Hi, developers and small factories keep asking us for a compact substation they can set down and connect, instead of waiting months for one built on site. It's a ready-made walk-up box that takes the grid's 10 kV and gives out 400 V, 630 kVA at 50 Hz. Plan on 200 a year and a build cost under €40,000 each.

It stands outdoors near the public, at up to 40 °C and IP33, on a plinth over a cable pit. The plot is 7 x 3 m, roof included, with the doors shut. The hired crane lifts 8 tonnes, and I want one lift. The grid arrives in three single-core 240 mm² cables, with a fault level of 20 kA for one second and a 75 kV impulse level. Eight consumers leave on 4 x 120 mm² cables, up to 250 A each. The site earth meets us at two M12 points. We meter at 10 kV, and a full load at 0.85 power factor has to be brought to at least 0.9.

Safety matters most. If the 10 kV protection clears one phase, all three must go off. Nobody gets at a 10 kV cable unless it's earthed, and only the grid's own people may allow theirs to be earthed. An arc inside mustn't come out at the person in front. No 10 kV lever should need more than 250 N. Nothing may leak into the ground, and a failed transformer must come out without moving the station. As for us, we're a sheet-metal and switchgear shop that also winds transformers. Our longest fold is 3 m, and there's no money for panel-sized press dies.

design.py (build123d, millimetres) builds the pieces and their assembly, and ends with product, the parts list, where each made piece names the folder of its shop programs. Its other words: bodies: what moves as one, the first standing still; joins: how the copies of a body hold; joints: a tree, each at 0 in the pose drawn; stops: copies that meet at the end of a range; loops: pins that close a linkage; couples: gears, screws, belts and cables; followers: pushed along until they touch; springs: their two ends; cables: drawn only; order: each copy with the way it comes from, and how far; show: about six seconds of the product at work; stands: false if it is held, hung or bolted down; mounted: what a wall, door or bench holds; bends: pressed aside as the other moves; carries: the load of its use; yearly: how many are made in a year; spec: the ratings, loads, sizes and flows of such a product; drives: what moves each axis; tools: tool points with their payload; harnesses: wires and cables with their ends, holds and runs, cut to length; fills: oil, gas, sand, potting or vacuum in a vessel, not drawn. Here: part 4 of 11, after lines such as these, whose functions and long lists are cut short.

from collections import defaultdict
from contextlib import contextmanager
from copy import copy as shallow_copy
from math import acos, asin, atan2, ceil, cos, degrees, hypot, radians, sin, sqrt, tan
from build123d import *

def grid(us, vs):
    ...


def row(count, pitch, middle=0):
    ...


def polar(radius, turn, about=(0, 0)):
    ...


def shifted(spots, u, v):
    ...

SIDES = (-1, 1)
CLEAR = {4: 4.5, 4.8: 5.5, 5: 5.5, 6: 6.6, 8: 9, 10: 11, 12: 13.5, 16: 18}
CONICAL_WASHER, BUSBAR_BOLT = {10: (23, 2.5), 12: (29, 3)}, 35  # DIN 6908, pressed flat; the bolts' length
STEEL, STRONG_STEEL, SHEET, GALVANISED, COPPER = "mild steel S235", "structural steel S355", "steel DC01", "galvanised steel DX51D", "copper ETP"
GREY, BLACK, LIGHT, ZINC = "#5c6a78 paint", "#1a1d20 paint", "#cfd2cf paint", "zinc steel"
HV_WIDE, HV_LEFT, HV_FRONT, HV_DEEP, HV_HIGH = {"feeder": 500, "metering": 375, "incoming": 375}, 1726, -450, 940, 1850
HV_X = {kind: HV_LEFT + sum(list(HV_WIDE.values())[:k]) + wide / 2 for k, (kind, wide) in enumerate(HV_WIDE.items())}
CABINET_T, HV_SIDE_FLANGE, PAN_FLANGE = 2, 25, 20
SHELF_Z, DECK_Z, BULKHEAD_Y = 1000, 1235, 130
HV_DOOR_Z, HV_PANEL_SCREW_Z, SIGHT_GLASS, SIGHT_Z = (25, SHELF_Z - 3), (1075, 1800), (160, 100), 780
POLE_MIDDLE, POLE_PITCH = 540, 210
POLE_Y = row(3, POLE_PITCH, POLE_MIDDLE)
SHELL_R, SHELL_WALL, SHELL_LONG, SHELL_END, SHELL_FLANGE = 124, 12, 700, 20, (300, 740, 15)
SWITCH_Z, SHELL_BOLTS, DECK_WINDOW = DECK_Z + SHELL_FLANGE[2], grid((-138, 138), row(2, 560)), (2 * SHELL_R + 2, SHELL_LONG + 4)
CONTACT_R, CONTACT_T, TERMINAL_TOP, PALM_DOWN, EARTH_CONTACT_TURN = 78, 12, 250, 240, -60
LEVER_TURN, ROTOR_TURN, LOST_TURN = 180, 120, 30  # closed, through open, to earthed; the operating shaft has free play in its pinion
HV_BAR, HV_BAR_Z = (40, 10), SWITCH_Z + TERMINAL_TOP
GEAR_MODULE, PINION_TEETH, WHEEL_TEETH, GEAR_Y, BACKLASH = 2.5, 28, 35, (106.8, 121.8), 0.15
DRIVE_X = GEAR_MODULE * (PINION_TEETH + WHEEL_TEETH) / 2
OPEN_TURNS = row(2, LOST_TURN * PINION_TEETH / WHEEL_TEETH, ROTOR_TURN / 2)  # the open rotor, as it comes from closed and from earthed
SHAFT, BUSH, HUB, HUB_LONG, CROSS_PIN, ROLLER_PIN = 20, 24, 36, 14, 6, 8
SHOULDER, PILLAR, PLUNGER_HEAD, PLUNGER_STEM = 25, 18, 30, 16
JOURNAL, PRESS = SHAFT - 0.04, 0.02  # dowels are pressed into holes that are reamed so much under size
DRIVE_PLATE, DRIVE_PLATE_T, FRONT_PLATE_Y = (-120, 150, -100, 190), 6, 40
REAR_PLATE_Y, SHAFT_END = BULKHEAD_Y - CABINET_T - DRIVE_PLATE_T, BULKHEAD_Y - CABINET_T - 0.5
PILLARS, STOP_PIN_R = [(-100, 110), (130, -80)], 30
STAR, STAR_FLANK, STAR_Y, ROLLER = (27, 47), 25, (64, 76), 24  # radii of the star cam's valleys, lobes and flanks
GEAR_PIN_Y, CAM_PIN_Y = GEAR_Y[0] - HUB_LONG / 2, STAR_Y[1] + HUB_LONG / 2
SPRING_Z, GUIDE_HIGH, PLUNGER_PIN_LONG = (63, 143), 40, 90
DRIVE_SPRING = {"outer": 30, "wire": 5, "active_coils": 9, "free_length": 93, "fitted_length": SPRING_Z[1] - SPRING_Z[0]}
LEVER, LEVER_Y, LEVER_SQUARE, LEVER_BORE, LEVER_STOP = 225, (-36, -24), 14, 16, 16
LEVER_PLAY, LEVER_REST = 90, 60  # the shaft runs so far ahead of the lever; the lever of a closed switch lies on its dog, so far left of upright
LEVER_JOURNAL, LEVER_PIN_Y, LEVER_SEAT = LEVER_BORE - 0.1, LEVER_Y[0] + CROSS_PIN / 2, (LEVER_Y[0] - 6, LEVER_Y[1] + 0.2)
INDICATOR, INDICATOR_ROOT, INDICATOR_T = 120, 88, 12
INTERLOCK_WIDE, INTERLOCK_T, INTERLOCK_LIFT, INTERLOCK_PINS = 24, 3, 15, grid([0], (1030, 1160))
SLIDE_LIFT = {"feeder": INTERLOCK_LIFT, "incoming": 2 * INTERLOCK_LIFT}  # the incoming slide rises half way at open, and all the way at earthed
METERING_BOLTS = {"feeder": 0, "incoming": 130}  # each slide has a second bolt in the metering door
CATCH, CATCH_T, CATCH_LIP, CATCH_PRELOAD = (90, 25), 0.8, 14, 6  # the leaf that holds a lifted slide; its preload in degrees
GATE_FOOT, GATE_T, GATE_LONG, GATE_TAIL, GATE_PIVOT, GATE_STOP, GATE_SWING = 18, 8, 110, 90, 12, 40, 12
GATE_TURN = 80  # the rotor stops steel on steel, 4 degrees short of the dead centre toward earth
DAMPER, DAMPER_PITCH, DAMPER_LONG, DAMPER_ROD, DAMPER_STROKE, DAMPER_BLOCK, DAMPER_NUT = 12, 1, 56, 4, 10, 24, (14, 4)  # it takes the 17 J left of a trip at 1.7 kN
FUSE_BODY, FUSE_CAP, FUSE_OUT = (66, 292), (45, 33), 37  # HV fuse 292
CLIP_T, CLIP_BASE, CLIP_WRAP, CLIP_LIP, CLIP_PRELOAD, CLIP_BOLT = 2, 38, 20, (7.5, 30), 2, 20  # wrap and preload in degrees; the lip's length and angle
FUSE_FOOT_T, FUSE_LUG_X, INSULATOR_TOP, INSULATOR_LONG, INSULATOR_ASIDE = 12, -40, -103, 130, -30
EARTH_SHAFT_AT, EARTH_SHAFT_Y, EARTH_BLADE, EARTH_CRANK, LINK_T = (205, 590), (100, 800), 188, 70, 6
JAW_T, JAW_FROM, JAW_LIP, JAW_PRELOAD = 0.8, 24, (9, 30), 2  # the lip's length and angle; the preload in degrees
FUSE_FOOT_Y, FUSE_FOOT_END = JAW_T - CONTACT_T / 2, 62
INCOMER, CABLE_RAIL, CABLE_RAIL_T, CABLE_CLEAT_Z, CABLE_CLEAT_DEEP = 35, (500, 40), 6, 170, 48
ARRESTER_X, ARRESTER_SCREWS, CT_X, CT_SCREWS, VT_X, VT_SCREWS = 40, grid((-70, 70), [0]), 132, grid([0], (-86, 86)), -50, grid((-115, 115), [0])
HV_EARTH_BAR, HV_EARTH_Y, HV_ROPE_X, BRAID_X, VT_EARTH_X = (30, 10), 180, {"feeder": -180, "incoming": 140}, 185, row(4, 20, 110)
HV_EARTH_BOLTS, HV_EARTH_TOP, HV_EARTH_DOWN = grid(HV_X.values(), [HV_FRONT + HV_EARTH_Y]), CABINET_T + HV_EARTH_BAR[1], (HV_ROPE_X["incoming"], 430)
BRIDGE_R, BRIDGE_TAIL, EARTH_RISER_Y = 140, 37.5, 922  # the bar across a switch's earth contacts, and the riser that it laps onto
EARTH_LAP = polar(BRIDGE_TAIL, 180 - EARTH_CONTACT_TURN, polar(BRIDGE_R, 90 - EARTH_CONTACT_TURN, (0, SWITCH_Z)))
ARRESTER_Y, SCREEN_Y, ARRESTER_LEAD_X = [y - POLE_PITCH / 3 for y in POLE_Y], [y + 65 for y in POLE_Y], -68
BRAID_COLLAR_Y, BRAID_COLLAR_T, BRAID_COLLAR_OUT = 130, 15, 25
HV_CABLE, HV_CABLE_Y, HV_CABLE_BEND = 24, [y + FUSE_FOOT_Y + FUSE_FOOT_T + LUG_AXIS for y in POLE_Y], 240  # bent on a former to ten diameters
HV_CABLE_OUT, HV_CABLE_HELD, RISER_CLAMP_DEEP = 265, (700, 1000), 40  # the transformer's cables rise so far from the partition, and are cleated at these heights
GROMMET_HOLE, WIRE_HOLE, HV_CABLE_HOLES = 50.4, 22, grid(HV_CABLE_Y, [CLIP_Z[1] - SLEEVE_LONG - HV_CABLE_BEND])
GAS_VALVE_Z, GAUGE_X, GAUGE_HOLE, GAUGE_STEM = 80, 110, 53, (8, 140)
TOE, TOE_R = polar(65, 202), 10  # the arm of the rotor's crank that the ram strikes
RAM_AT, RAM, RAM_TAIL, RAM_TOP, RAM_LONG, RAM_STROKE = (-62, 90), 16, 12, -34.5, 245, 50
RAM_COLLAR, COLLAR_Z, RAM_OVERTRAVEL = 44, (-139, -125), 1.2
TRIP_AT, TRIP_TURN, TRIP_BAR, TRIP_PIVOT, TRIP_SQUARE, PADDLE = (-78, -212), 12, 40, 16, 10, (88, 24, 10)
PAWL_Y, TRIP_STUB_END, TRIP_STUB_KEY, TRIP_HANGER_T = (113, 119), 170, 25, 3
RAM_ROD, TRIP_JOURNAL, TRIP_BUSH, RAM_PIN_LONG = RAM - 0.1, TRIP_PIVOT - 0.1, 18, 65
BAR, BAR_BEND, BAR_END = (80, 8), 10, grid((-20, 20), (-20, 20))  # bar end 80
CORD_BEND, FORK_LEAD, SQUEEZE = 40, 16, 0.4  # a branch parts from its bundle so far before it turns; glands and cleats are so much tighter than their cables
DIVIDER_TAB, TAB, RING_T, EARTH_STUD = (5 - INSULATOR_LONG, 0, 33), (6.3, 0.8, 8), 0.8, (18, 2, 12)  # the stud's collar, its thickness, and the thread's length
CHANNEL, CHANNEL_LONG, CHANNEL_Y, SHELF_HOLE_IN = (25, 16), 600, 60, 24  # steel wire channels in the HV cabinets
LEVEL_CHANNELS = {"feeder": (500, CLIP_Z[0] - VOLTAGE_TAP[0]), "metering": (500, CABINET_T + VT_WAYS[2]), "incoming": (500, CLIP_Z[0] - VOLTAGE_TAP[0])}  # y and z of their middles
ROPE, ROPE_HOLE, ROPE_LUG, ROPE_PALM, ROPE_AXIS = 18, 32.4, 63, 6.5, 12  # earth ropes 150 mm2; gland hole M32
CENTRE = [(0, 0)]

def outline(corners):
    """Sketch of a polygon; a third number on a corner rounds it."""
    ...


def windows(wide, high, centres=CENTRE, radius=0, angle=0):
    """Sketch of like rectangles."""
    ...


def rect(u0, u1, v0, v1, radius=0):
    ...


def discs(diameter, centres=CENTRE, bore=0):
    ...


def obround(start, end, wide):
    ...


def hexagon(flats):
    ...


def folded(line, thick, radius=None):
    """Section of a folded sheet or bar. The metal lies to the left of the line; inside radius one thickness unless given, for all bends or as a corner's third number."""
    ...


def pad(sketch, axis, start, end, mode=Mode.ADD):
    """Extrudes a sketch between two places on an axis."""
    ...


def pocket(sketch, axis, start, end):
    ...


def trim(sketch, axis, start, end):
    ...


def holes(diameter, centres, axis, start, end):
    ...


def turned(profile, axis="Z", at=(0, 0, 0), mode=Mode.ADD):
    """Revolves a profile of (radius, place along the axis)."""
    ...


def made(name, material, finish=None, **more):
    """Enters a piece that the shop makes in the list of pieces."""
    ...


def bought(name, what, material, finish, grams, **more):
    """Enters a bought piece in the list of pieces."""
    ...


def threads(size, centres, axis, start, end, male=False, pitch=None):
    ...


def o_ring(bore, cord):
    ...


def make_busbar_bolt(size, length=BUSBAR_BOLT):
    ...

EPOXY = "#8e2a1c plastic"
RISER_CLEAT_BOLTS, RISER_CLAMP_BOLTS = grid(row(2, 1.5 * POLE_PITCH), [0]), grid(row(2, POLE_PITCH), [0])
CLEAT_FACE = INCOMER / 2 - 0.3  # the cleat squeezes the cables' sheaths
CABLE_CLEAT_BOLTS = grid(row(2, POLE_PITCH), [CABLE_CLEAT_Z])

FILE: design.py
@made("Cable cleat", "GPO-3 laminate", "#a5352a plastic")
def make_cable_cleat():
    back, faces = CLEAT_FACE - CABLE_CLEAT_DEEP, row(2, SUPPORT_T, CABLE_CLEAT_Z)
    with BuildPart() as part:
        pad(rect(back, CLEAT_FACE, *row(2, CABLE_RAIL[0]), 4), "Z", *faces)
        for y in row(3, POLE_PITCH):
            pocket(obround((0, y), (INCOMER, y), INCOMER), "Z", *faces)
        holes(CLEAR[6], CABLE_CLEAT_BOLTS, "X", back, CLEAT_FACE)
    return part.part


def riser_cleat(near, far):
    """One of the two jaws that squeeze the three cables where they rise to the transformer."""
    faces = row(2, SUPPORT_T)
    pad(rect(near, far, *row(2, CABLE_RAIL[0]), 6), "Z", *faces)
    holes(HV_CABLE - SQUEEZE, grid([-HV_CABLE_OUT], row(3, POLE_PITCH)), "Z", *faces)


@made("Riser cleat", "GPO-3 laminate", "#a5352a plastic", threads=threads(8, RISER_CLEAT_BOLTS, "X", 0, -26) + threads(6, RISER_CLAMP_BOLTS, "X", -HV_CABLE_OUT, 18 - HV_CABLE_OUT))
def make_riser_cleat():
    with BuildPart() as part:
        riser_cleat(0, -HV_CABLE_OUT)
        holes(8, RISER_CLEAT_BOLTS, "X", -29, 0)
        holes(6, RISER_CLAMP_BOLTS, "X", -HV_CABLE_OUT, 21 - HV_CABLE_OUT)
    return part.part


@made("Riser clamp", "GPO-3 laminate", "#a5352a plastic")
def make_riser_clamp():
    faces = (-HV_CABLE_OUT, -HV_CABLE_OUT - RISER_CLAMP_DEEP)
    with BuildPart() as part:
        riser_cleat(*faces)
        holes(CLEAR[6], RISER_CLAMP_BOLTS, "X", *faces)
    return part.part


def lipped(wide, deep, wall, gap):
    """Section of a duct with its back on v = 0, whose lips keep the wires in."""
    half = [(wide / 2, 0), (wide / 2, deep), (gap / 2, deep)]
    return folded([(-u, v) for u, v in half[::-1]] + half, wall)


@bought("Wire channel", f"roll-formed steel wire channel 25 x 16 with rounded lips, {CHANNEL_LONG} long", GALVANISED, ZINC, 290)
def make_wire_channel():
    """Spot-welded to a side sheet, it screens the secondary wires from the 10 kV parts."""
    with BuildPart() as part:
        pad(lipped(*CHANNEL, 1, 16), "Z", *row(2, CHANNEL_LONG))
    return part.part


@bought("Sight glass", "laminated glass pane 190 x 130 x 6", "glass", "clear", 370)
def make_sight_glass():
    with BuildPart() as part:
        pad(windows(*[size + 30 for size in SIGHT_GLASS], radius=5), "Y", 0, 6)
    return part.part


def grommet(bore, hole=GROMMET_HOLE):
    """Its cone is cut to grip the cable, and its inner lip is left out"""
    seat, rim = hole / 2 + 0.2, hole / 2 + 4.8
    with BuildPart() as part:
        turned([(bore / 2, -4.5), (seat, -4.5), (seat, 0), (rim, 0), (rim, 3), (bore / 2 + 3, 12), (bore / 2, 12)])
    return part.part


@bought("Rope grommet", "EPDM cable grommet for a gland hole M32, cables 14 to 20", "rubber EPDM", "black rubber", 8)
def make_rope_grommet():
    return grommet(ROPE, ROPE_HOLE)


@bought("Grommet", "EPDM cable grommet for a gland hole M50", "rubber EPDM", "black rubber", 18)
def make_grommet():
    return grommet(28)


@bought("Incoming grommet", "EPDM cable grommet for a gland hole M50, cables 27 to 35", "rubber EPDM", "black rubber", 16)
def make_incoming_grommet():
    return grommet(INCOMER)


@bought("Wire grommet", "EPDM wire grommet for a hole of 22", "rubber EPDM", "black rubber", 3)
def make_wire_grommet():
    with BuildPart() as part:
        turned([(9, -4.5), (11.2, -4.5), (11.2, 0), (14, 0), (14, 3, 1), (9, 3)])
    return part.part


# ======================================================================== Load switch and its drive

POLES = row(3, POLE_PITCH)
SEAL_Y = SHELL_END / 2 - SHELL_LONG / 2
CONTACT_STEM, BLADE_ROOT, KEY_GROOVE, KEY_GROOVES = 30, 106, 24, ((190, 200), (215, 225))  # the grooves key the stem in the resin
BLADE, BLADE_ROUND, BLADE_BEVEL, BLADE_FOLLOW = (30, 196, 5), 8, (5, 2), 1  # the bevel's width and depth; the fixed contacts lift each blade so far off the rotor's web
BLADE_Y, SPRING_SEAT = (CONTACT_T / 2, CONTACT_T / 2 + BLADE[2]), (12.5, 1)
CONTACT_SPRING = {"outer": 12, "wire": 1.8, "active_coils": 6, "free_length": 29, "fitted_length": 21}  # 115 N

CONTACT_SPRING_Y, BURST_WINDOW, BURST_WINDOW_Z, BURST_WINDOW_T = BLADE_Y[1] - SPRING_SEAT[1], 70, -62, 2.5  # it bursts at about 5 bar


@made("Bus contact", COPPER, "copper", threads=threads(12, CENTRE, "Z", TERMINAL_TOP, TERMINAL_TOP - 25))
def make_bus_contact():
    with BuildPart() as part:
        turned([(0, CONTACT_R), (CONTACT_STEM / 2, CONTACT_R, 3), (CONTACT_STEM / 2, TERMINAL_TOP), (0, TERMINAL_TOP)])
        for groove in KEY_GROOVES:
            pocket(discs(CONTACT_STEM, bore=KEY_GROOVE), "Z", *groove)
        pocket(windows(40, 12, grid([0], row(2, CONTACT_T + 12))), "Z", CONTACT_R, BLADE_ROOT)
        holes(12, CENTRE, "Z", TERMINAL_TOP - 29, TERMINAL_TOP)
    return part.part


@made("Cable contact", COPPER, "copper", threads=threads(12, [(0, -PALM_DOWN)], "Y", *row(2, CONTACT_T)))
def make_cable_contact():
    """Its horn still meets the blade when that has turned to earth."""
    faces = row(2, CONTACT_T)
    with BuildPart() as part:
        pad(discs(2 * BLADE_ROOT, bore=2 * CONTACT_R), "Y", *faces)
        trim(outline([(0, 0), polar(200, -104), polar(200, -18)]), "Y", *faces)
        pad(rect(-18, 18, -PALM_DOWN - 20, -90, 6), "Y", *faces)
        holes(12, [(0, -PALM_DOWN)], "Y", *faces)
    return part.part


EARTH_CONTACT = row(2, 25)


@made("Earth contact", COPPER, "copper", threads=threads(8, [(0, BRIDGE_R)], "X", *EARTH_CONTACT[::-1]))
def make_earth_contact():
    with BuildPart() as part:
        pad(rect(*EARTH_CONTACT, CONTACT_R, 155, 4), "Y", *row(2, CONTACT_T))
        holes(8, [(0, BRIDGE_R)], "X", *EARTH_CONTACT)
    return part.part


GAS_VALVE, GAS_VALVE_OUT = Pos(0, -SHELL_LONG / 2, GAS_VALVE_Z), 26


@bought("Gas valve", "self-sealing SF6 filling valve DN6 with gauge port, for casting in", "brass CW617N", "brass", 95)
def make_gas_valve():
    with BuildPart() as part:
        turned([(0, -GAS_VALVE_OUT), (7, -GAS_VALVE_OUT, 1), (7, -10), (10, -10), (10, 7), (8, 7), (8, 13), (10, 13), (10, SHELL_END), (3, SHELL_END), (3, -8), (0, -8)], "Y")
        pad(hexagon(24), "Y", -10, 0)
    return part.part


def switch_shell(side, bushing, contacts, valve=None):
    """Half the gas vessel, cast round its contacts: side is 1 above the shaft and -1 below."""
    half, inside, bore = SHELL_LONG / 2, SHELL_LONG / 2 - SHELL_END, SHELL_R - SHELL_WALL
    barriers = [corner for y in row(2, POLE_PITCH) for corner in ((bore, y - 8, 3), (85, y - 5, 3), (85, y + 5, 3), (bore, y + 8, 3))]
    with BuildPart() as part:
        turned([(0, -half), (SHELL_R, -half, 15), (SHELL_R, half, 15), (0, half)], "Y")
        pocket(windows(*SHELL_FLANGE[:2]), "Z", 0, -side * 2 * SHELL_R)
        pad(windows(*SHELL_FLANGE[:2], radius=15), "Z", 0, side * SHELL_FLANGE[2])
        for y in POLES:
            turned([(r, side * z, *rest) for r, z, *rest in bushing], at=(0, y, 0))
        turned([(0, -half - 30), (10.05, -half - 30), (10.05, SEAL_Y - 2), (12.4, SEAL_Y - 2), (12.4, SEAL_Y + 2), (10.05, SEAL_Y + 2), (10.05, -inside),
                (bore, -inside, 8), *barriers, (bore, inside, 8), (15.15, inside), (15.15, inside + 12), (0, inside + 12)], "Y", mode=Mode.SUBTRACT)
        holes(CLEAR[8], SHELL_BOLTS, "Z", 0, side * SHELL_FLANGE[2])
        for contact in contacts:
            with Locations(*grid([0], POLES)):
                add(contact, mode=Mode.SUBTRACT)
        holes(13, grid([0], POLES), "Z", TERMINAL_TOP - 30, TERMINAL_TOP)
        if valve:
            add(valve, mode=Mode.SUBTRACT)
            holes(8, [(0, GAS_VALVE_Z)], "Y", -half, -inside)
        else:  # the thin window that an arc inside bursts, toward the cabinet's rear flap
            holes(BURST_WINDOW, [(0, BURST_WINDOW_Z)], "Y", inside + BURST_WINDOW_T, half)
    return part.part


@made("Upper switch shell", "cast epoxy", EPOXY)
def make_upper_switch_shell():
    sheds = [corner for z in row(3, 30, 190) for corner in ((32, z, 3), (54, z + 2, 2), (54, z + 8, 2), (32, z + 15, 3))]
    bushing = [(0, 100), (52, 100), (44, 135, 10), (32, 148, 5), *sheds, (30, TERMINAL_TOP - 5, 3), (0, TERMINAL_TOP - 5)]
    return switch_shell(1, bushing, [make_bus_contact(), Rot(0, EARTH_CONTACT_TURN, 0) * make_earth_contact()], GAS_VALVE * make_gas_valve())


@made("Lower switch shell", "cast epoxy", EPOXY)
def make_lower_switch_shell():
    return switch_shell(-1, [(0, 100), (52, 100), (46, 190, 8), (0, 190)], [make_cable_contact()])


@made("Moving contact", "copper CuCr1Zr", "copper")
def make_moving_contact():
    """One of a pole's twin blades, which float in the rotor. Its bevels ride onto the fixed contacts, and a fault current draws the twins tighter."""
    (wide, long, _), (run, rise), (face, back) = BLADE, BLADE_BEVEL, BLADE_Y
    with BuildPart() as part:
        pad(windows(wide, long, radius=BLADE_ROUND), "Y", face, back)
        for side in SIDES:
            pocket(outline([(side * wide / 2, face), (side * wide / 2, face + rise), (side * (wide / 2 - run), face)]), "Z", *row(2, long))
        holes(SPRING_SEAT[0], CENTRE, "Y", CONTACT_SPRING_Y, back)
    return part.part


@made("Contact spring", "stainless steel 304")
def make_contact_spring():
    return coil_spring(**CONTACT_SPRING)


PANEL_FACE = -CABINET_T - 0.2  # what slides or turns on the panel begins here
INDICATOR_FACE = PANEL_FACE - INDICATOR_T
STUB_END, STUB_SQUARE = POLE_MIDDLE - SHELL_LONG / 2 + SHELL_END + 60, (14, 40)


def square_end(square, shoulder, end, thread):
    pad(windows(square, square), "Y", end, shoulder)
    holes(thread, CENTRE, "Y", end, end + 2.5 * thread)


@made("Rotor shaft", "steel C45", ZINC, threads=threads(8, CENTRE, "Y", INDICATOR_FACE, INDICATOR_FACE + 18))
def make_rotor_shaft():
    square, long = STUB_SQUARE
    with BuildPart() as part:
        pad(discs(JOURNAL), "Y", PANEL_FACE, STUB_END - long)
        pad(windows(square, square), "Y", STUB_END - long, STUB_END)  # keys it in the resin
        square_end(LEVER_SQUARE, PANEL_FACE, INDICATOR_FACE, 8)
        holes(CROSS_PIN, grid([0], (GEAR_PIN_Y, CAM_PIN_Y)), "Z", -SHAFT, SHAFT)
    return part.part


@made("Switch rotor", "cast epoxy", EPOXY)
def make_switch_rotor():
    end, seat, shaft = SHELL_LONG / 2 - SHELL_END - 0.2, SPRING_SEAT[0], Pos(0, -POLE_MIDDLE, 0) * make_rotor_shaft()
    ribs = [corner for y in row(2, POLE_PITCH) for corner in ((27, y - 8, 3), (55, y - 4, 3), (55, y + 4, 3), (27, y + 8, 3))]
    with BuildPart() as part:
        turned([(0, -end), (27, -end), *ribs, (27, end), (15, end), (15, end + 11), (0, end + 11)], "Y")
        add(shaft, mode=Mode.SUBTRACT)
        for y, side in grid(POLES, SIDES):  # a window for each blade, and a pocket for its spring
            pocket(rect(*row(2, BLADE[0] + 0.3), y + side * (BLADE_Y[0] - BLADE_FOLLOW), y + side * (BLADE_Y[1] + BLADE_FOLLOW)), "Z", *row(2, BLADE[1]))
            pocket(obround((0, 0), (BLADE[0], 0), seat), "Y", y + side * CONTACT_SPRING_Y, y + side * (CONTACT_SPRING_Y + CONTACT_SPRING["fitted_length"]))
    return part.part


@bought("Shaft seal", "ORING 20x3", "rubber EPDM", "black rubber", 1)
def make_shaft_seal():
    return o_ring(SHAFT, 3)


DRIVE_SHAFTS = grid((0, DRIVE_X), [0])
GUIDE_SCREW = (DRIVE_X, SPRING_Z[1] + GUIDE_HIGH / 2)
DRIVE_ROOM = (FRONT_PLATE_Y + DRIVE_PLATE_T, REAR_PLATE_Y)
OPERATING_COLLAR, EARTHING_COLLAR = (DRIVE_ROOM[0] + 0.2, STAR_Y[0]), (EARTH_SHAFT_Y[0] + 0.2, EARTH_SHAFT_Y[1] - 0.2)


def drive_plate():
    pad(rect(*DRIVE_PLATE, 10), "Y", 0, DRIVE_PLATE_T)
    holes(BUSH, DRIVE_SHAFTS, "Y", 0, DRIVE_PLATE_T)
    pocket(obround((DRIVE_X, ROLLER_Z - 1), (DRIVE_X, ROLLER_Z + PLUNGER_LIFT), ROLLER_PIN + 0.25), "Y", 0, DRIVE_PLATE_T)  # takes the cam's side thrust from the roller's pin


@made("Drive rear plate", STEEL, ZINC)
def make_drive_rear_plate():
    with BuildPart() as part:
        drive_plate()
        holes(8, PILLARS, "Y", 0, DRIVE_PLATE_T)
        turns = row(3, ROTOR_TURN / 2 - 0.4, 180 - ROTOR_TURN / 2)  # the ends of this slot stop the rotor
        pocket(discs(2 * STOP_PIN_R + 8.2, bore=2 * STOP_PIN_R - 8.2) & outline([(0, 0), *[polar(2 * STOP_PIN_R, turn) for turn in turns]]), "Y", 0, DRIVE_PLATE_T)
        holes(8.5, [polar(STOP_PIN_R, turn) for turn in turns[::2]], "Y", 0, DRIVE_PLATE_T)
    return part.part


@made("Drive front plate", STEEL, ZINC)
def make_drive_front_plate():
    with BuildPart() as part:
        drive_plate()
        holes(CLEAR[8], [*PILLARS, GUIDE_SCREW], "Y", 0, DRIVE_PLATE_T)
    return part.part


@made("Drive pillar", STEEL, ZINC, threads=threads(8, CENTRE, "Y", DRIVE_ROOM[0], DRIVE_ROOM[0] + 14))
def make_drive_pillar():
    with BuildPart() as part:
        pad(discs(PILLAR), "Y", *DRIVE_ROOM)
        pad(discs(7.9), "Y", REAR_PLATE_Y, REAR_PLATE_Y + 4)  # plug-welded in the rear plate
        holes(8, CENTRE, "Y", DRIVE_ROOM[0], DRIVE_ROOM[0] + 18)
    return part.part


@bought("Drive bush", "sintered bronze bush 20 E7 x 24 r7 x 6", "sintered bronze", "brass", 6)
def make_drive_bush():
    with BuildPart() as part:
        pad(discs(BUSH + 0.04, bore=SHAFT + 0.05), "Y", 0, DRIVE_PLATE_T)  # E7 as sold; pressing it in closes it to H7
    return part.part


def gear_outline(teeth, first):
    """Involute teeth of 20 degrees; the first one points first degrees from u."""
    pitch = GEAR_MODULE * teeth / 2
    base, root, tip = pitch * cos(radians(20)), pitch - 1.25 * GEAR_MODULE, pitch + GEAR_MODULE
    unrolled = lambda r: degrees(sqrt((r / base) ** 2 - 1) - atan2(sqrt(r * r - base * base), base))
    flank = [(r, degrees(-BACKLASH / 2 / pitch) + 90 / teeth + unrolled(pitch) - unrolled(r)) for r in (base + (tip - base) * k / 4 for k in range(5))]
    with BuildSketch() as sketch:
        with BuildLine():
            for turn in (first + 360 * k / teeth for k in range(teeth)):
                for side in SIDES:
                    Line(polar(root, turn + side * flank[0][1]), polar(base, turn + side * flank[0][1]))
                    Spline(*[polar(r, turn + side * half) for r, half in flank])
                CenterArc((0, 0), tip, turn - flank[-1][1], 2 * flank[-1][1])
                CenterArc((0, 0), root, turn + flank[0][1], 360 / teeth - 2 * flank[0][1])
        make_face()
    return sketch.sketch


def pinned_hub(pin_y):
    pad(discs(HUB), "Y", *row(2, HUB_LONG, pin_y))
    holes(SHAFT, CENTRE, "Y", *DRIVE_ROOM)
    holes(CROSS_PIN - PRESS, [(0, pin_y)], "Z", -HUB / 2, HUB / 2)


@made("Drive wheel", "steel C45", "blackened steel")
def make_drive_wheel():
    with BuildPart() as part:
        pad(gear_outline(WHEEL_TEETH, 0), "Y", *GEAR_Y)
        pinned_hub(GEAR_PIN_Y)
        holes(ROLLER_PIN - PRESS, [(-STOP_PIN_R, 0)], "Y", *GEAR_Y)
    return part.part


DOG_SLOTS, DOG_FLOOR = row(3, LOST_TURN / 2, 90 + LOST_TURN / 2), GEAR_PIN_Y + CROSS_PIN / 2 + 0.2


@made("Drive pinion", "steel C45", "blackened steel")
def make_drive_pinion():
    """It runs free between the flanks of its dogs, so that the contacts stay made until the spring is past dead centre."""
    with BuildPart() as part:
        pad(gear_outline(PINION_TEETH, 180 / PINION_TEETH), "Y", *GEAR_Y)
        pad(discs(HUB), "Y", *row(2, HUB_LONG, GEAR_PIN_Y))
        holes(SHAFT, CENTRE, "Y", *DRIVE_ROOM)
        for turn in DOG_SLOTS:
            pocket(windows(2 * HUB, CROSS_PIN, angle=turn), "Y", DRIVE_ROOM[0], DOG_FLOOR)
    return part.part


@made("Star cam", "case-hardening steel 16MnCr5", "blackened steel")
def make_star_cam():
    """Each lobe loads the spring up to dead centre, and the spring then snaps the shaft into the next valley; the arched flanks give 16 to 21 N m all the way."""
    tips = [polar(STAR[k % 2], 45 * k) for k in range(9)]
    with BuildSketch() as star:
        with BuildLine():
            for start, end in zip(tips, tips[1:]):
                RadiusArc(start, end, -STAR_FLANK)
        make_face()
        fillet(star.vertices(), 4)
    with BuildPart() as part:
        pad(star.sketch, "Y", *STAR_Y)
        pinned_hub(CAM_PIN_Y)
        fillet(part.edges().filter_by(GeomType.CIRCLE).filter_by(lambda edge: abs(edge.radius - HUB / 2) < 0.01).sort_by(Axis.Y)[0], 1)
    return part.part


LEVER_PIN = Pos(0, LEVER_PIN_Y, 0) * Rot(0, 90 + LEVER_PLAY / 2 - LEVER_REST, 0)


@made("Operating shaft", "steel C45", ZINC)
def make_operating_shaft():
    with BuildPart() as part:
        pad(discs(JOURNAL), "Y", LEVER_SEAT[1], SHAFT_END)
        pad(discs(SHOULDER), "Y", *OPERATING_COLLAR)
        pad(discs(LEVER_JOURNAL), "Y", *LEVER_SEAT)
        holes(CROSS_PIN, [(0, CAM_PIN_Y)], "Z", -SHAFT, SHAFT)
        holes(CROSS_PIN - PRESS, [(0, GEAR_PIN_Y)], "Z", -SHAFT, SHAFT)
        extrude(LEVER_PIN * discs(CROSS_PIN - PRESS), SHAFT, both=True, mode=Mode.SUBTRACT)
    return part.part


FLANK_CHORD = Vector(polar(STAR[1], 45)) - Vector(0, STAR[0])
FLANK_CENTRE = polar(STAR_FLANK, degrees(atan2(FLANK_CHORD.Y, FLANK_CHORD.X) - acos(FLANK_CHORD.length / 2 / STAR_FLANK)), (0, STAR[0]))
ROLLER_Z = FLANK_CENTRE[1] + sqrt((STAR_FLANK + ROLLER / 2) ** 2 - FLANK_CENTRE[0] ** 2)  # seated on both flanks of a valley
PLUNGER_Y, PLUNGER_LIFT, ROLLER_WIDE = sum(STAR_Y) / 2, round(STAR[1] + ROLLER / 2 - ROLLER_Z) + 1, STAR_Y[1] - STAR_Y[0]
CLEVIS, ROLLER_BORE = (ROLLER_WIDE + 0.4, 28), ROLLER_PIN + 0.02


@made("Plunger", "steel C45", "blackened steel")
def make_plunger():
    with BuildPart() as part:
        pad(discs(PLUNGER_HEAD), "Z", ROLLER_Z - 15, SPRING_Z[0])
        pad(discs(PLUNGER_STEM - 0.1), "Z", SPRING_Z[0], SPRING_Z[1] + GUIDE_HIGH + 3)
        pocket(windows(40, CLEVIS[0]), "Z", 0, ROLLER_Z - 15 + CLEVIS[1])
        holes(ROLLER_PIN - PRESS, [(0, ROLLER_Z)], "Y", -15, 15)
    return part.part


@bought("Cam roller", "sealed needle track roller NA22/8, 8 x 24 x 12", "bearing steel 100Cr6", "chrome", 31)
def make_cam_roller():
    with BuildPart() as part:
        pad(discs(ROLLER, bore=ROLLER_BORE), "Y", *row(2, ROLLER_WIDE))
    return part.part


def coil_spring(outer, wire, fitted_length, **_):
    with BuildPart() as part:
        pad(discs(outer, bore=outer - 2 * wire), "Z", 0, fitted_length)
    return part.part


@made("Drive spring", "spring steel", "blackened steel")
def make_drive_spring():
    return coil_spring(**DRIVE_SPRING)


@made("Plunger guide", STEEL, ZINC, threads=threads(8, CENTRE, "Y", DRIVE_ROOM[0], DRIVE_ROOM[0] + 12))
def make_plunger_guide():
    with BuildPart() as part:
        pad(windows(GUIDE_HIGH, GUIDE_HIGH), "Y", *DRIVE_ROOM)
        holes(PLUNGER_STEM, [(0, PLUNGER_Y)], "Z", *row(2, GUIDE_HIGH))
        holes(8, CENTRE, "Y", DRIVE_ROOM[0], PLUNGER_Y)
    return part.part


LEVER_DOGS, LEVER_DOG_HIGH = row(10, LEVER_PLAY / 9), CROSS_PIN + 0.2  # the places through which the pin swings


@made("Operating lever", STEEL, "#b3261e paint", threads=threads(10, [(0, LEVER)], "Y", *LEVER_Y))
def make_operating_lever():
    """It turns freely on the shaft, and its dogs only push: past dead centre the spring throws the shaft ahead, and no hand can hold it back."""
    with BuildPart() as part:
        pad(obround((0, 0), (0, LEVER), HUB), "Y", *LEVER_Y)
        for turn in LEVER_DOGS:
            pocket(windows(2 * HUB, CROSS_PIN, angle=turn), "Y", LEVER_Y[0], LEVER_Y[0] + LEVER_DOG_HIGH)
        holes(LEVER_BORE, CENTRE, "Y", *LEVER_Y)
        holes(10, [(0, LEVER)], "Y", *LEVER_Y)
    return part.part


@made("Lever stop", "free-cutting steel 11SMnPb30", ZINC, threads=threads(8, CENTRE, "Y", FRONT_PLATE_Y + 16, FRONT_PLATE_Y + 3, male=True))
def make_lever_stop():
    """It ends the closing stroke just past dead centre, with the contacts still 15 apart: only the spring can close them."""
    with BuildPart() as part:
        pad(discs(LEVER_STOP), "Y", LEVER_SEAT[0], FRONT_PLATE_Y)
        pad(discs(8), "Y", FRONT_PLATE_Y, FRONT_PLATE_Y + 16)
        holes(5, [(0, FRONT_PLATE_Y / 2)], "Z", -LEVER_STOP, LEVER_STOP)  # for a tommy bar
    return part.part


@bought("Lever grip", "taper grip 28 x 90 with stud M10", "bakelite", "black plastic", 80, threads=threads(10, CENTRE, "Y", 0, 10, male=True))
def make_lever_grip():
    with BuildPart() as part:
        turned([(0, -90), (14, -90, 8), (10, 0), (5, 0), (5, 10), (0, 10)], "Y")
    return part.part


def position_disc(notches):
    """Its slots lie as the contacts do, and its step lands flat on the gate's foot just past open. Each notch is the rotor's turn and the lift that the slide then has."""
    step = 180 + GATE_TURN
    with BuildPart() as part:
        pad(discs(INDICATOR), "Y", -INDICATOR_T, 0)
        pocket(outline([(0, 0), *[polar(INDICATOR, step - turn) for turn in (140, 70, 0)]]) - discs(INDICATOR_ROOT), "Y", -INDICATOR_T, 0)
        pocket(windows(LEVER_SQUARE + 0.2, LEVER_SQUARE + 0.2), "Y", -INDICATOR_T, 0)
        pocket(windows(13, 18, grid([0], (-26, 26)), 3), "Y", -INDICATOR_T, 0)
        for turn, lift in notches:
            pocket(windows(2 * lift + 2, INTERLOCK_WIDE + 2, [polar(INDICATOR / 2, turn - 90)], angle=turn - 90), "Y", -INDICATOR_T, 0)
    return part.part


@made("Position disc", STEEL, "white paint")
def make_position_disc():
    return position_disc([(ROTOR_TURN, SLIDE_LIFT["feeder"])])


@made("Incoming position disc", STEEL, "white paint")
def make_incoming_position_disc():
    return position_disc([*grid(OPEN_TURNS, [INTERLOCK_LIFT]), (ROTOR_TURN, SLIDE_LIFT["incoming"])])


def gate(leg):
    """It hangs in the disc's way and stops the rotor at open; to earth, its tail is lifted."""
    ends = [polar(GATE_STOP, turn) for turn in row(2, GATE_SWING - 0.4, 180 + GATE_SWING / 2)]
    with BuildPart() as part:
        pad(outline([*leg, (15, 15, 12), (-GATE_TAIL, 15, 8), (-GATE_TAIL, -22, 8)]), "Y", -GATE_T, 0)
        holes(GATE_PIVOT + 0.2, CENTRE, "Y", -GATE_T, 0)
        pocket(obround(*ends, ROLLER_PIN + 0.4), "Y", -GATE_T, 0)
    return part.part


@made("Earthing gate", STEEL, "#d9b316 paint")
def make_earthing_gate():
    """For the incoming switch, which has no trip: the contacts' friction and the cam's next lobe use up its throw."""
    half = GATE_FOOT / 2
    return gate([(-half - 4, -22, 6), (-half, -GATE_LONG), (half, -GATE_LONG)])


@made("Feeder gate", STEEL, "#d9b316 paint")
def make_feeder_gate():
    """Its leg passes beside the damper, and carries the damper's block."""
    inner, outer = -GATE_FOOT / 2, -1.5 * GATE_FOOT
    return gate([(outer - 6, -22, 6), (outer, -GATE_LONG, 6), (inner, -GATE_LONG), (inner, -42, 8), (15, -18, 12)])


DAMPER_Z = (0.5, 0.5 + DAMPER_LONG)  # from the block's sole, which stops the disc before the damper bottoms


@made("Damper block", STEEL, "#d9b316 paint", threads=threads(DAMPER, CENTRE, "Z", 0, DAMPER_BLOCK, pitch=DAMPER_PITCH))
def make_damper_block():
    with BuildPart() as part:
        pad(windows(GATE_FOOT, GATE_FOOT), "Z", 0, DAMPER_BLOCK)
        holes(DAMPER, CENTRE, "Z", 0, DAMPER_BLOCK)
    return part.part


TRIP_DAMPER = "self-compensating hydraulic shock absorber M12 x 1, stroke 10, 22 J, with return spring"


@bought("Damper case", TRIP_DAMPER, STEEL, "blackened steel", 35, threads=threads(DAMPER, CENTRE, "Z", *DAMPER_Z, male=True, pitch=DAMPER_PITCH))
def make_damper_case():
    foot, top = DAMPER_Z
    with BuildPart() as part:
        pad(discs(DAMPER), "Z", foot, top)
        holes(DAMPER_ROD + 0.05, CENTRE, "Z", foot, DAMPER_STROKE)
        holes(2 * DAMPER_ROD + 0.05, CENTRE, "Z", DAMPER_STROKE, 3 * DAMPER_STROKE)
        pocket(windows(DAMPER, 1.5), "Z", top - 2, top)  # for a screwdriver
    return part.part


@bought("Damper rod", TRIP_DAMPER, STEEL, "chrome", 5)
def make_damper_rod():
    with BuildPart() as part:
        pad(discs(DAMPER_ROD), "Z", -DAMPER_STROKE, DAMPER_STROKE)
        pad(discs(2 * DAMPER_ROD), "Z", DAMPER_STROKE, 2 * DAMPER_STROKE)
    return part.part


@bought("Damper nut", "hexagon lock nut M12 x 1, 14 across, 4 high", STEEL, "blackened steel", 2, threads=threads(DAMPER, CENTRE, "Z", 0, DAMPER_NUT[1], pitch=DAMPER_PITCH))
def make_damper_nut():
    with BuildPart() as part:
        pad(hexagon(DAMPER_NUT[0]), "Z", 0, DAMPER_NUT[1])
        holes(DAMPER, CENTRE, "Z", 0, DAMPER_NUT[1])
    return part.part


EARTHING_LOCK = "snap-in trapped-key interlock 22 with quarter-turn front cam and detent"


@bought("Earthing lock barrel", EARTHING_LOCK, "brass CW617N", "chrome", 60)
def make_earthing_lock_barrel():
    return make_latch_barrel()


@bought("Earthing lock cam", EARTHING_LOCK, "brass CW617N", "chrome", 60)
def make_earthing_lock_cam():
    """Locked, it stands on the gate's tail."""
    with BuildPart() as part:
        pad(obround((0, 0), (0, -29.5), 20), "Y", -12, -4.1)
        pad(discs(10), "Y", -4.1, 20)
        pocket(windows(2.5, 9), "Y", -12, -5)  # for the key
    return part.part


@made("Slide catch", "stainless spring steel 301", flexible=True)
def make_slide_catch():
    """The shut door holds this leaf back; with the door open it springs under the lifted slide, so that the switch stays locked at earth."""
    (long, high), face = CATCH, CABINET_T - 0.2
    with BuildPart() as part:
        pad(folded([(-long, face), (0, face), (0, face + CATCH_LIP)], CATCH_T, 4 * CATCH_T), "Z", -high, -0.5)
        pocket(rect(-long, 2 - long, -6, 0), "Y", 0, CATCH_LIP)
        pad(folded([(face + 30, 0), (face, 0), (face, -high)], CATCH_T, 4 * CATCH_T), "X", -long - 30, -long)
    return part.part


METERING_BOLT_X = {kind: HV_X["metering"] + x - HV_X[kind] for kind, x in METERING_BOLTS.items()}
SLIDE_PINS = {kind: INTERLOCK_PINS + shifted(INTERLOCK_PINS[:1], x, 0) for kind, x in METERING_BOLT_X.items()}


def interlock_slide(kind):
    """It frees its own door at earthed. The metering door needs both slides up, which locks the incoming switch open and the feeder earthed."""
    bolt, lift = METERING_BOLT_X[kind], SLIDE_LIFT[kind]
    with BuildPart() as part:
        pad(rect(*row(2, INTERLOCK_WIDE), SHELF_Z - lift, SWITCH_Z - INDICATOR / 2 - 0.5, 3), "Y", -INTERLOCK_T, 0)
        pad(folded([(0, 0), (-34, 0), (-34, -17)], INTERLOCK_T), "Z", 1085, 1115)  # thumb tab
        pad(rect(bolt, 0, SHELF_Z + 3, SHELF_Z + 3 + INTERLOCK_WIDE), "Y", -INTERLOCK_T, 0)
        pad(rect(*row(2, INTERLOCK_WIDE, bolt), SHELF_Z - INTERLOCK_LIFT, INTERLOCK_PINS[0][1] + INTERLOCK_LIFT, 3), "Y", -INTERLOCK_T, 0)
        for x, z in SLIDE_PINS[kind]:
            pocket(obround((x, z - 0.1), (x, z - lift + 0.1), 10 if x else 8.2), "Y", -INTERLOCK_T, 0)
    return part.part


@made("Feeder interlock slide", STEEL, "#d9b316 paint")
def make_feeder_interlock_slide():
    return interlock_slide("feeder")


@made("Incoming interlock slide", STEEL, "#d9b316 paint")
def make_incoming_interlock_slide():
    return interlock_slide("incoming")


def shoulder_screw(size, across, long):
    head, top = across / 2 + 3, -long - 3
    with BuildPart() as part:
        turned([(0, size + 1), (size / 2, size + 1), (size / 2, 0), (across / 2, 0), (across / 2, -long), (head, -long), (head, top, 1), (0, top)], "Y")
        pocket(windows(2 * head + 2, 1.2), "Y", top, top + 1.5)
    return part.part


@bought("Shoulder screw", "slotted shoulder screw 8 x 3.4, M5, with locking patch", "stainless steel 304", "chrome", 5, threads=threads(5, CENTRE, "Y", 0, 6, male=True))
def make_shoulder_screw():
    return shoulder_screw(5, 8, INTERLOCK_T + 0.4)


@bought("Gate screw", "slotted shoulder screw 12 x 8.4, M6, with locking patch", "stainless steel 304", "chrome", 15, threads=threads(6, CENTRE, "Y", 0, 7, male=True))
def make_gate_screw():
    return shoulder_screw(6, GATE_PIVOT, GATE_T + 0.4)


# ======================================================================== HV busbars, fuses, earthing switch and metering

BUS_SPAN, BUS_LAP = HV_X["incoming"] - HV_X["feeder"], HV_X["metering"] + VT_X - HV_X["feeder"]


@made("HV busbar", COPPER, "copper")
def make_hv_busbar():
    """From the incoming switch through a current transformer, with which it comes out, to the lap on the dropper."""
    with BuildPart() as part:
        pad(obround((BUS_LAP, 0), (BUS_SPAN, 0), HV_BAR[0]), "Z", 0, HV_BAR[1])  # bar 40x10
        holes(CLEAR[10], [(BUS_LAP, 0)], "Z", 0, HV_BAR[1])
        holes(CLEAR[12], [(BUS_SPAN, 0)], "Z", 0, HV_BAR[1])
    return part.part


@made("Feeder busbar", COPPER, "copper")
def make_feeder_busbar():
    """Joggled onto the lap; once the busbars are unbolted, the cabinets leave singly through the doorway."""
    (wide, thick), knee = HV_BAR, BUS_LAP - 60
    with BuildPart() as part:
        pad(folded([(-wide / 2, 0), (knee - 70, 0), (knee, thick), (BUS_LAP + wide / 2, thick)], thick, 12), "Y", *row(2, wide))
        trim(obround((0, 0), (BUS_LAP, 0), wide), "Z", 0, 2 * thick)
        holes(CLEAR[12], CENTRE, "Z", 0, thick)
        holes(CLEAR[10], [(BUS_LAP, 0)], "Z", thick, 2 * thick)
    return part.part


EARTH_TAPS = {5: grid([HV_X["metering"] + x for x in VT_EARTH_X], [0]), 8: [(HV_X["feeder"] + BRAID_X, 0)],
              10: [(HV_X[kind] + EARTH_LAP[0], 0) for kind in HV_ROPE_X], 12: [(HV_X[kind] + x, 0) for kind, x in HV_ROPE_X.items()]}


@made("HV earth bar", COPPER, "copper", threads=[thread for size, taps in EARTH_TAPS.items() for thread in threads(size, taps, "Z", HV_EARTH_BAR[1], 0)])
def make_hv_earth_bar():
    """Runs through all three cabinets; each rope, riser and lead has a bolt of its own."""
    (wide, thick), ((first, _), (last, _)) = HV_EARTH_BAR, EARTH_TAPS[12]
    with BuildPart() as part:
        pad(rect(first - 20, last + 20, *row(2, wide)), "Z", 0, thick)
        for size, taps in EARTH_TAPS.items():
            holes(size, taps, "Z", 0, thick)
        holes(CLEAR[10], grid(HV_X.values(), [0]), "Z", 0, thick)
    return part.part


BRIDGE_BOLTS, BRIDGE_TOP = grid(POLE_Y, [BRIDGE_R]), EARTH_CONTACT[1] + HV_EARTH_BAR[1]


@made("Earth bridge", COPPER, "copper")
def make_earth_bridge():
    """Joins a switch's three earth contacts, and laps onto the riser behind the deck."""
    wide, thick = HV_EARTH_BAR
    with BuildPart() as part:
        pad(folded([(BRIDGE_TOP, POLE_Y[0] - 15), (BRIDGE_TOP, EARTH_RISER_Y), (-BRIDGE_TAIL - 15, EARTH_RISER_Y)], thick, 12), "Z", *row(2, wide, BRIDGE_R))
        holes(CLEAR[8], BRIDGE_BOLTS, "X", 0, BRIDGE_TOP)
        holes(CLEAR[10], [(-BRIDGE_TAIL, BRIDGE_R)], "Y", EARTH_RISER_Y - thick, EARTH_RISER_Y)  # bar end 30
    return part.part


RISER_TAPS, INDICATOR_EARTH = grid(EARTH_LAP[:1], ARRESTER_Y + SCREEN_Y), (EARTH_LAP[0], LEVEL_CHANNELS["feeder"][1])
RISER_FACES = (EARTH_RISER_Y, EARTH_RISER_Y + HV_EARTH_BAR[1])


@made("Earth riser", COPPER, "copper", threads=threads(8, RISER_TAPS, "Z", HV_EARTH_TOP, CABINET_T) + threads(5, [INDICATOR_EARTH], "Y", *RISER_FACES) + threads(10, [EARTH_LAP], "Y", *RISER_FACES))
def make_earth_riser():
    """From the earth bar along the floor, where it takes the leads of arresters and cable screens, and up the back to the switch."""
    (wide, thick), (x, lap), back = HV_EARTH_BAR, EARTH_LAP, RISER_FACES[1]
    line = [(HV_EARTH_Y - 15, HV_EARTH_TOP), (HV_EARTH_Y + 20, HV_EARTH_TOP), (HV_EARTH_Y + 50, CABINET_T), (back, CABINET_T, 60), (back, lap + 15)]
    with BuildPart() as part:
        pad(folded(line, thick, 12), "X", *row(2, wide, x))
        holes(CLEAR[10], [(x, HV_EARTH_Y)], "Z", HV_EARTH_TOP, HV_EARTH_TOP + thick)
        holes(8, RISER_TAPS, "Z", CABINET_T, HV_EARTH_TOP)
        holes(5, [INDICATOR_EARTH], "Y", *RISER_FACES)
        holes(10, [EARTH_LAP], "Y", *RISER_FACES)
    return part.part


@bought("HV fuse", "HV fuse 292, 12 kV 63 A 50 kA, sand-filled, with striker 80 N 30 mm", "porcelain", "#8a4a34 paint", 2300)
def make_hv_fuse():
    body, cap = FUSE_BODY[1] / 2, FUSE_BODY[1] / 2 + FUSE_CAP[1]
    half = [(FUSE_BODY[0] / 2, body, 4), (FUSE_CAP[0] / 2, body), (FUSE_CAP[0] / 2, cap, 1), (0, cap)]
    with BuildPart() as part:
        turned([*[(r, -z, *rest) for r, z, *rest in half[::-1]], *half])
    return part.part


@made("Fuse clip", "phosphor bronze", "chrome")
def make_fuse_clip():
    """HV clips 292; each jaw is bent further than it sits, and presses the cap with 120 N. The cap snaps in past the lips, and takes 180 N to pull out."""
    grip, (long, flare) = FUSE_CAP[0] / 2, CLIP_LIP
    knee = (grip / cos(radians(CLIP_WRAP)), -FUSE_OUT)
    root, mouth = polar((knee[0] - CLIP_BASE / 2) / sin(radians(CLIP_WRAP)), 90 + CLIP_WRAP, knee), polar(13.5, 270 - CLIP_WRAP, knee)
    jaw = [(root[0], -CLIP_T), root, (*knee, grip), mouth, polar(long, 270 + flare, mouth)]
    with BuildPart() as part:
        pad(folded([*[(-u, *rest) for u, *rest in jaw[::-1]], *jaw], CLIP_T, 2 * CLIP_T), "Z", *row(2, FUSE_CAP[1] - 2))
        holes(CLEAR[12], CENTRE, "Y", -CLIP_T, 0)
    return part.part


@bought("Clip bolt", f"hexagon bolt M12 x {CLIP_BOLT}, 8.8, with captive conical washer, DIN 6900-5", "bolt steel 23MnB4", ZINC, 44, threads=threads(12, CENTRE, "Z", 0, CONICAL_WASHER[12][1] - CLIP_BOLT, male=True))
def make_clip_bolt():
    return make_busbar_bolt(12, CLIP_BOLT)


FUSE_FOOT_HOLES = grid((FUSE_LUG_X, 0), [0])


@made("Fuse foot", COPPER, "copper", threads=threads(12, FUSE_FOOT_HOLES, "Y", 0, FUSE_FOOT_T) + threads(8, [(ARRESTER_LEAD_X, 0)], "Y", 0, FUSE_FOOT_T))
def make_fuse_foot():
    with BuildPart() as part:
        pad(folded([(FUSE_FOOT_END, FUSE_FOOT_T), (INSULATOR_TOP, FUSE_FOOT_T), (INSULATOR_TOP, INSULATOR_ASIDE - 20)], FUSE_FOOT_T, BAR_BEND), "Z", -20, 20)
        holes(12, FUSE_FOOT_HOLES, "Y", 0, FUSE_FOOT_T)
        holes(8, [(ARRESTER_LEAD_X, 0)], "Y", 0, FUSE_FOOT_T)
        holes(CLEAR[12], [(INSULATOR_ASIDE, 0)], "X", INSULATOR_TOP, INSULATOR_TOP + FUSE_FOOT_T)
    return part.part


@bought("Post insulator", "indoor epoxy post insulator 12 kV, 130 high, M12, with voltage divider", "cast epoxy", EPOXY, 750, threads=threads(12, CENTRE, "X", 0, -18) + threads(12, CENTRE, "X", -INSULATOR_LONG, -INSULATOR_LONG - 12, male=True))
def make_post_insulator():
    sheds = [corner for x in row(4, 26, -INSULATOR_LONG / 2) for corner in ((26, x - 7), (39, x - 3, 2), (39, x + 3, 2), (26, x + 7))]
    with BuildPart() as part:
        turned([(0, -INSULATOR_LONG - 12), (6, -INSULATOR_LONG - 12), (6, -INSULATOR_LONG), (30, -INSULATOR_LONG), *sheds, (24, 0), (6, 0), (6, -20), (0, -20)], "X")
        pad(discs(8, [DIVIDER_TAB[:2]]), "Z", 0, DIVIDER_TAB[2])
        pad(windows(*TAB[:2], [DIVIDER_TAB[:2]]), "Z", DIVIDER_TAB[2], DIVIDER_TAB[2] + TAB[2])  # tab 6.3
    return part.part


BEAM = (70, HV_WIDE["feeder"] / 2 - CABINET_T + INSULATOR_TOP - INSULATOR_LONG)

@made("Insulator beam", STEEL, ZINC, threads=threads(12, grid(POLES, [0]), "X", 0, BEAM[1]))
def make_insulator_beam():
    with BuildPart() as part:
        pad(windows(3 * POLE_PITCH, BEAM[0]), "X", 0, BEAM[1])
        holes(12, grid(POLES, [0]), "X", 0, BEAM[1])
    return part.part


@made("Earthing shaft", STEEL, ZINC)
def make_earthing_shaft():
    with BuildPart() as part:
        pad(discs(JOURNAL), "Y", LINK_Y + 1, EARTH_SHAFT_Y[1] + 12)
        pad(discs(SHOULDER), "Y", *EARTHING_COLLAR)
        holes(CROSS_PIN, [(0, CAM_PIN_Y)], "Z", -SHAFT, SHAFT)
    return part.part


@made("Earthing arm", COPPER, "copper")
def make_earthing_arm():
    """A knife whose bevelled edge runs in between the fuse foot and its sprung jaw."""
    run, rise = BLADE_BEVEL
    with BuildPart() as part:
        pad(outline([(-21, 21, 15), (-21, -EARTH_BLADE), (9, -EARTH_BLADE, 8), (21, 21, 15)]), "Y", -LINK_T, 0)
        pocket(outline([(-21, 0), (-21, -rise), (run - 21, 0)]), "Z", -EARTH_BLADE, 21)
        holes(25.1, CENTRE, "Y", -LINK_T, 0)
    return part.part


@made("Braid collar", COPPER, "copper", threads=threads(8, CENTRE, "Z", -BRAID_COLLAR_OUT, 11 - BRAID_COLLAR_OUT))
def make_braid_collar():
    """Brazed on the earthing shaft; the braid leaves it along the shaft, and takes the turn as twist."""
    with BuildPart() as part:
        pad(outline([(-22, -BRAID_COLLAR_OUT, 3), (22, -BRAID_COLLAR_OUT, 3), (22, 22, 20), (-22, 22, 20)]), "Y", *row(2, BRAID_COLLAR_T))
        holes(SHOULDER, CENTRE, "Y", *row(2, BRAID_COLLAR_T))
        holes(8, CENTRE, "Z", -BRAID_COLLAR_OUT, 0)
    return part.part


@made("Earthing jaw", "beryllium copper", "chrome", flexible=True)
def make_earthing_jaw():
    """Bolted under the lower fuse clip; bent further than it sits, it presses the arm on the fuse foot with 50 N."""
    face, (long, slope), half = 0.3 - LINK_T, JAW_LIP, FUSE_CAP[1] / 2 - 1
    knee = (face, -half - 3)
    with BuildPart() as part:
        pad(folded([(FUSE_FOOT_END, face), (JAW_FROM, face), (JAW_FROM, 0), (-14, 0)], JAW_T, 1.6), "Z", -half, half)
        pad(folded([polar(long, -90 - slope, knee), knee, (face, -half)], JAW_T, 1.6), "X", JAW_FROM + 4, FUSE_FOOT_END)
        holes(CLEAR[12], CENTRE, "Y", -JAW_T, 0)
    return part.part


@made("Earthing bracket", STEEL, ZINC)
def make_earthing_bracket():
    wall = HV_WIDE["feeder"] / 2 - CABINET_T - EARTH_SHAFT_AT[0]
    with BuildPart() as part:
        pad(folded([(-24, 0), (wall, 0), (wall, 35)], 5), "Z", -25, 25)
        holes(SHAFT + 0.3, CENTRE, "Y", 0, 5)
    return part.part


LINK_RUN, LINK_Y = (EARTH_SHAFT_AT[0], EARTH_SHAFT_AT[1] - SWITCH_Z), RAM_AT[1] - RAM_COLLAR / 2 - 1
LINK_EYES, LINK_BUSH = [(0, 0), LINK_RUN], 12
LINK_PIN = polar(EARTH_CRANK, degrees(atan2(LINK_RUN[1], LINK_RUN[0])) - 90 + ROTOR_TURN / 2)  # the cranks stand square to the link at mid-travel


CRANK_Y, CRANK_BLEND = (LINK_Y + 0.1, STAR_Y[1]), 7


def blended(*arms):
    """Sketch of a hub with arms, rounded where they meet."""
    with BuildSketch() as sketch:
        add([discs(HUB), *[obround((0, 0), tip, wide) for tip, wide in arms]])
        offset(amount=CRANK_BLEND)
        offset(amount=-CRANK_BLEND)
    return sketch.sketch


def crank(*toe):
    with BuildPart() as part:
        pad(blended((LINK_PIN, 24), *toe), "Y", *CRANK_Y)
        if toe:
            pad(blended(*toe), "Y", *row(2, HUB_LONG, CAM_PIN_Y))
        pinned_hub(CAM_PIN_Y)
        holes(8, [LINK_PIN], "Y", *CRANK_Y)
    return part.part


@made("Earthing crank", STEEL, ZINC)
def make_earthing_crank():
    return crank()


@made("Rotor crank", STEEL, ZINC)
def make_rotor_crank():
    return crank((TOE, 2 * TOE_R))


@made("Earthing link", STEEL, ZINC)
def make_earthing_link():
    with BuildPart() as part:
        pad(obround(*LINK_EYES, 22), "Y", -LINK_T, 0)
        holes(LINK_BUSH, LINK_EYES, "Y", -LINK_T, 0)
    return part.part


@bought("Link bush", "sintered bronze bush 8 x 12 x 6", "sintered bronze", "brass", 3)
def make_link_bush():
    with BuildPart() as part:
        pad(discs(LINK_BUSH + 0.04, bore=8.04), "Y", -LINK_T, 0)
    return part.part


# A blown fuse's striker lifts a paddle of the trip bar, or the trip coil strikes the pawl's tail; the freed ram throws the rotor past dead centre.
# With the switch open, the charging lever presses the ram down again (220 N at its grip), and the pawl's spring swings the roller over the collar.
# Until then the switch can't be closed: the operating lever stops short of the contacts, and the ram is stronger than the drive spring.
PAWL_ROLLER = (0, COLLAR_Z[1] + ROLLER / 2 + RAM_OVERTRAVEL - TRIP_AT[1])
PAWL_FOOT = (SHELF_Z + CABINET_T - SWITCH_Z - TRIP_AT[1], -10)  # its sole and its top
TRIP_HANGER_Y = HV_DEEP - 2 * CABINET_T - PAN_FLANGE - TRIP_HANGER_T


@made("Trip stub", "steel C45", ZINC, threads=threads(6, CENTRE, "Y", PAWL_Y[0], PAWL_Y[0] + 13.5))
def make_trip_stub():
    with BuildPart() as part:
        pad(windows(TRIP_SQUARE, TRIP_SQUARE), "Y", BULKHEAD_Y, TRIP_STUB_END)  # keys it in the resin
        pad(discs(TRIP_JOURNAL), "Y", PAWL_Y[1], TRIP_STUB_END - TRIP_STUB_KEY)
        square_end(TRIP_SQUARE, PAWL_Y[1], PAWL_Y[0], 6)
    return part.part


@made("Trip bar", "cast epoxy", EPOXY)
def make_trip_bar():
    long, wide, thick = PADDLE
    stub = make_trip_stub()
    with BuildPart() as part:
        pad(discs(TRIP_BAR), "Y", BULKHEAD_Y + 1.2, TRIP_HANGER_Y - 0.2)
        pad(discs(TRIP_PIVOT - 0.2), "Y", POLE_MIDDLE, TRIP_HANGER_Y + TRIP_HANGER_T + 1)
        for y in POLE_Y:
            pad(windows(long, wide, [(long / 2, y - CONTACT_T / 2 - FUSE_OUT)], 5), "Z", -thick, 0)
        add(stub, mode=Mode.SUBTRACT)
    return part.part


@made("Trip bar hanger", GALVANISED, ZINC)
def make_trip_bar_hanger():
    with BuildPart() as part:
        pad(rect(-20, 20, -20, DECK_Z - 5 - SWITCH_Z - TRIP_AT[1], 4), "Y", 0, TRIP_HANGER_T)
        holes(TRIP_PIVOT, CENTRE, "Y", 0, TRIP_HANGER_T)
    return part.part
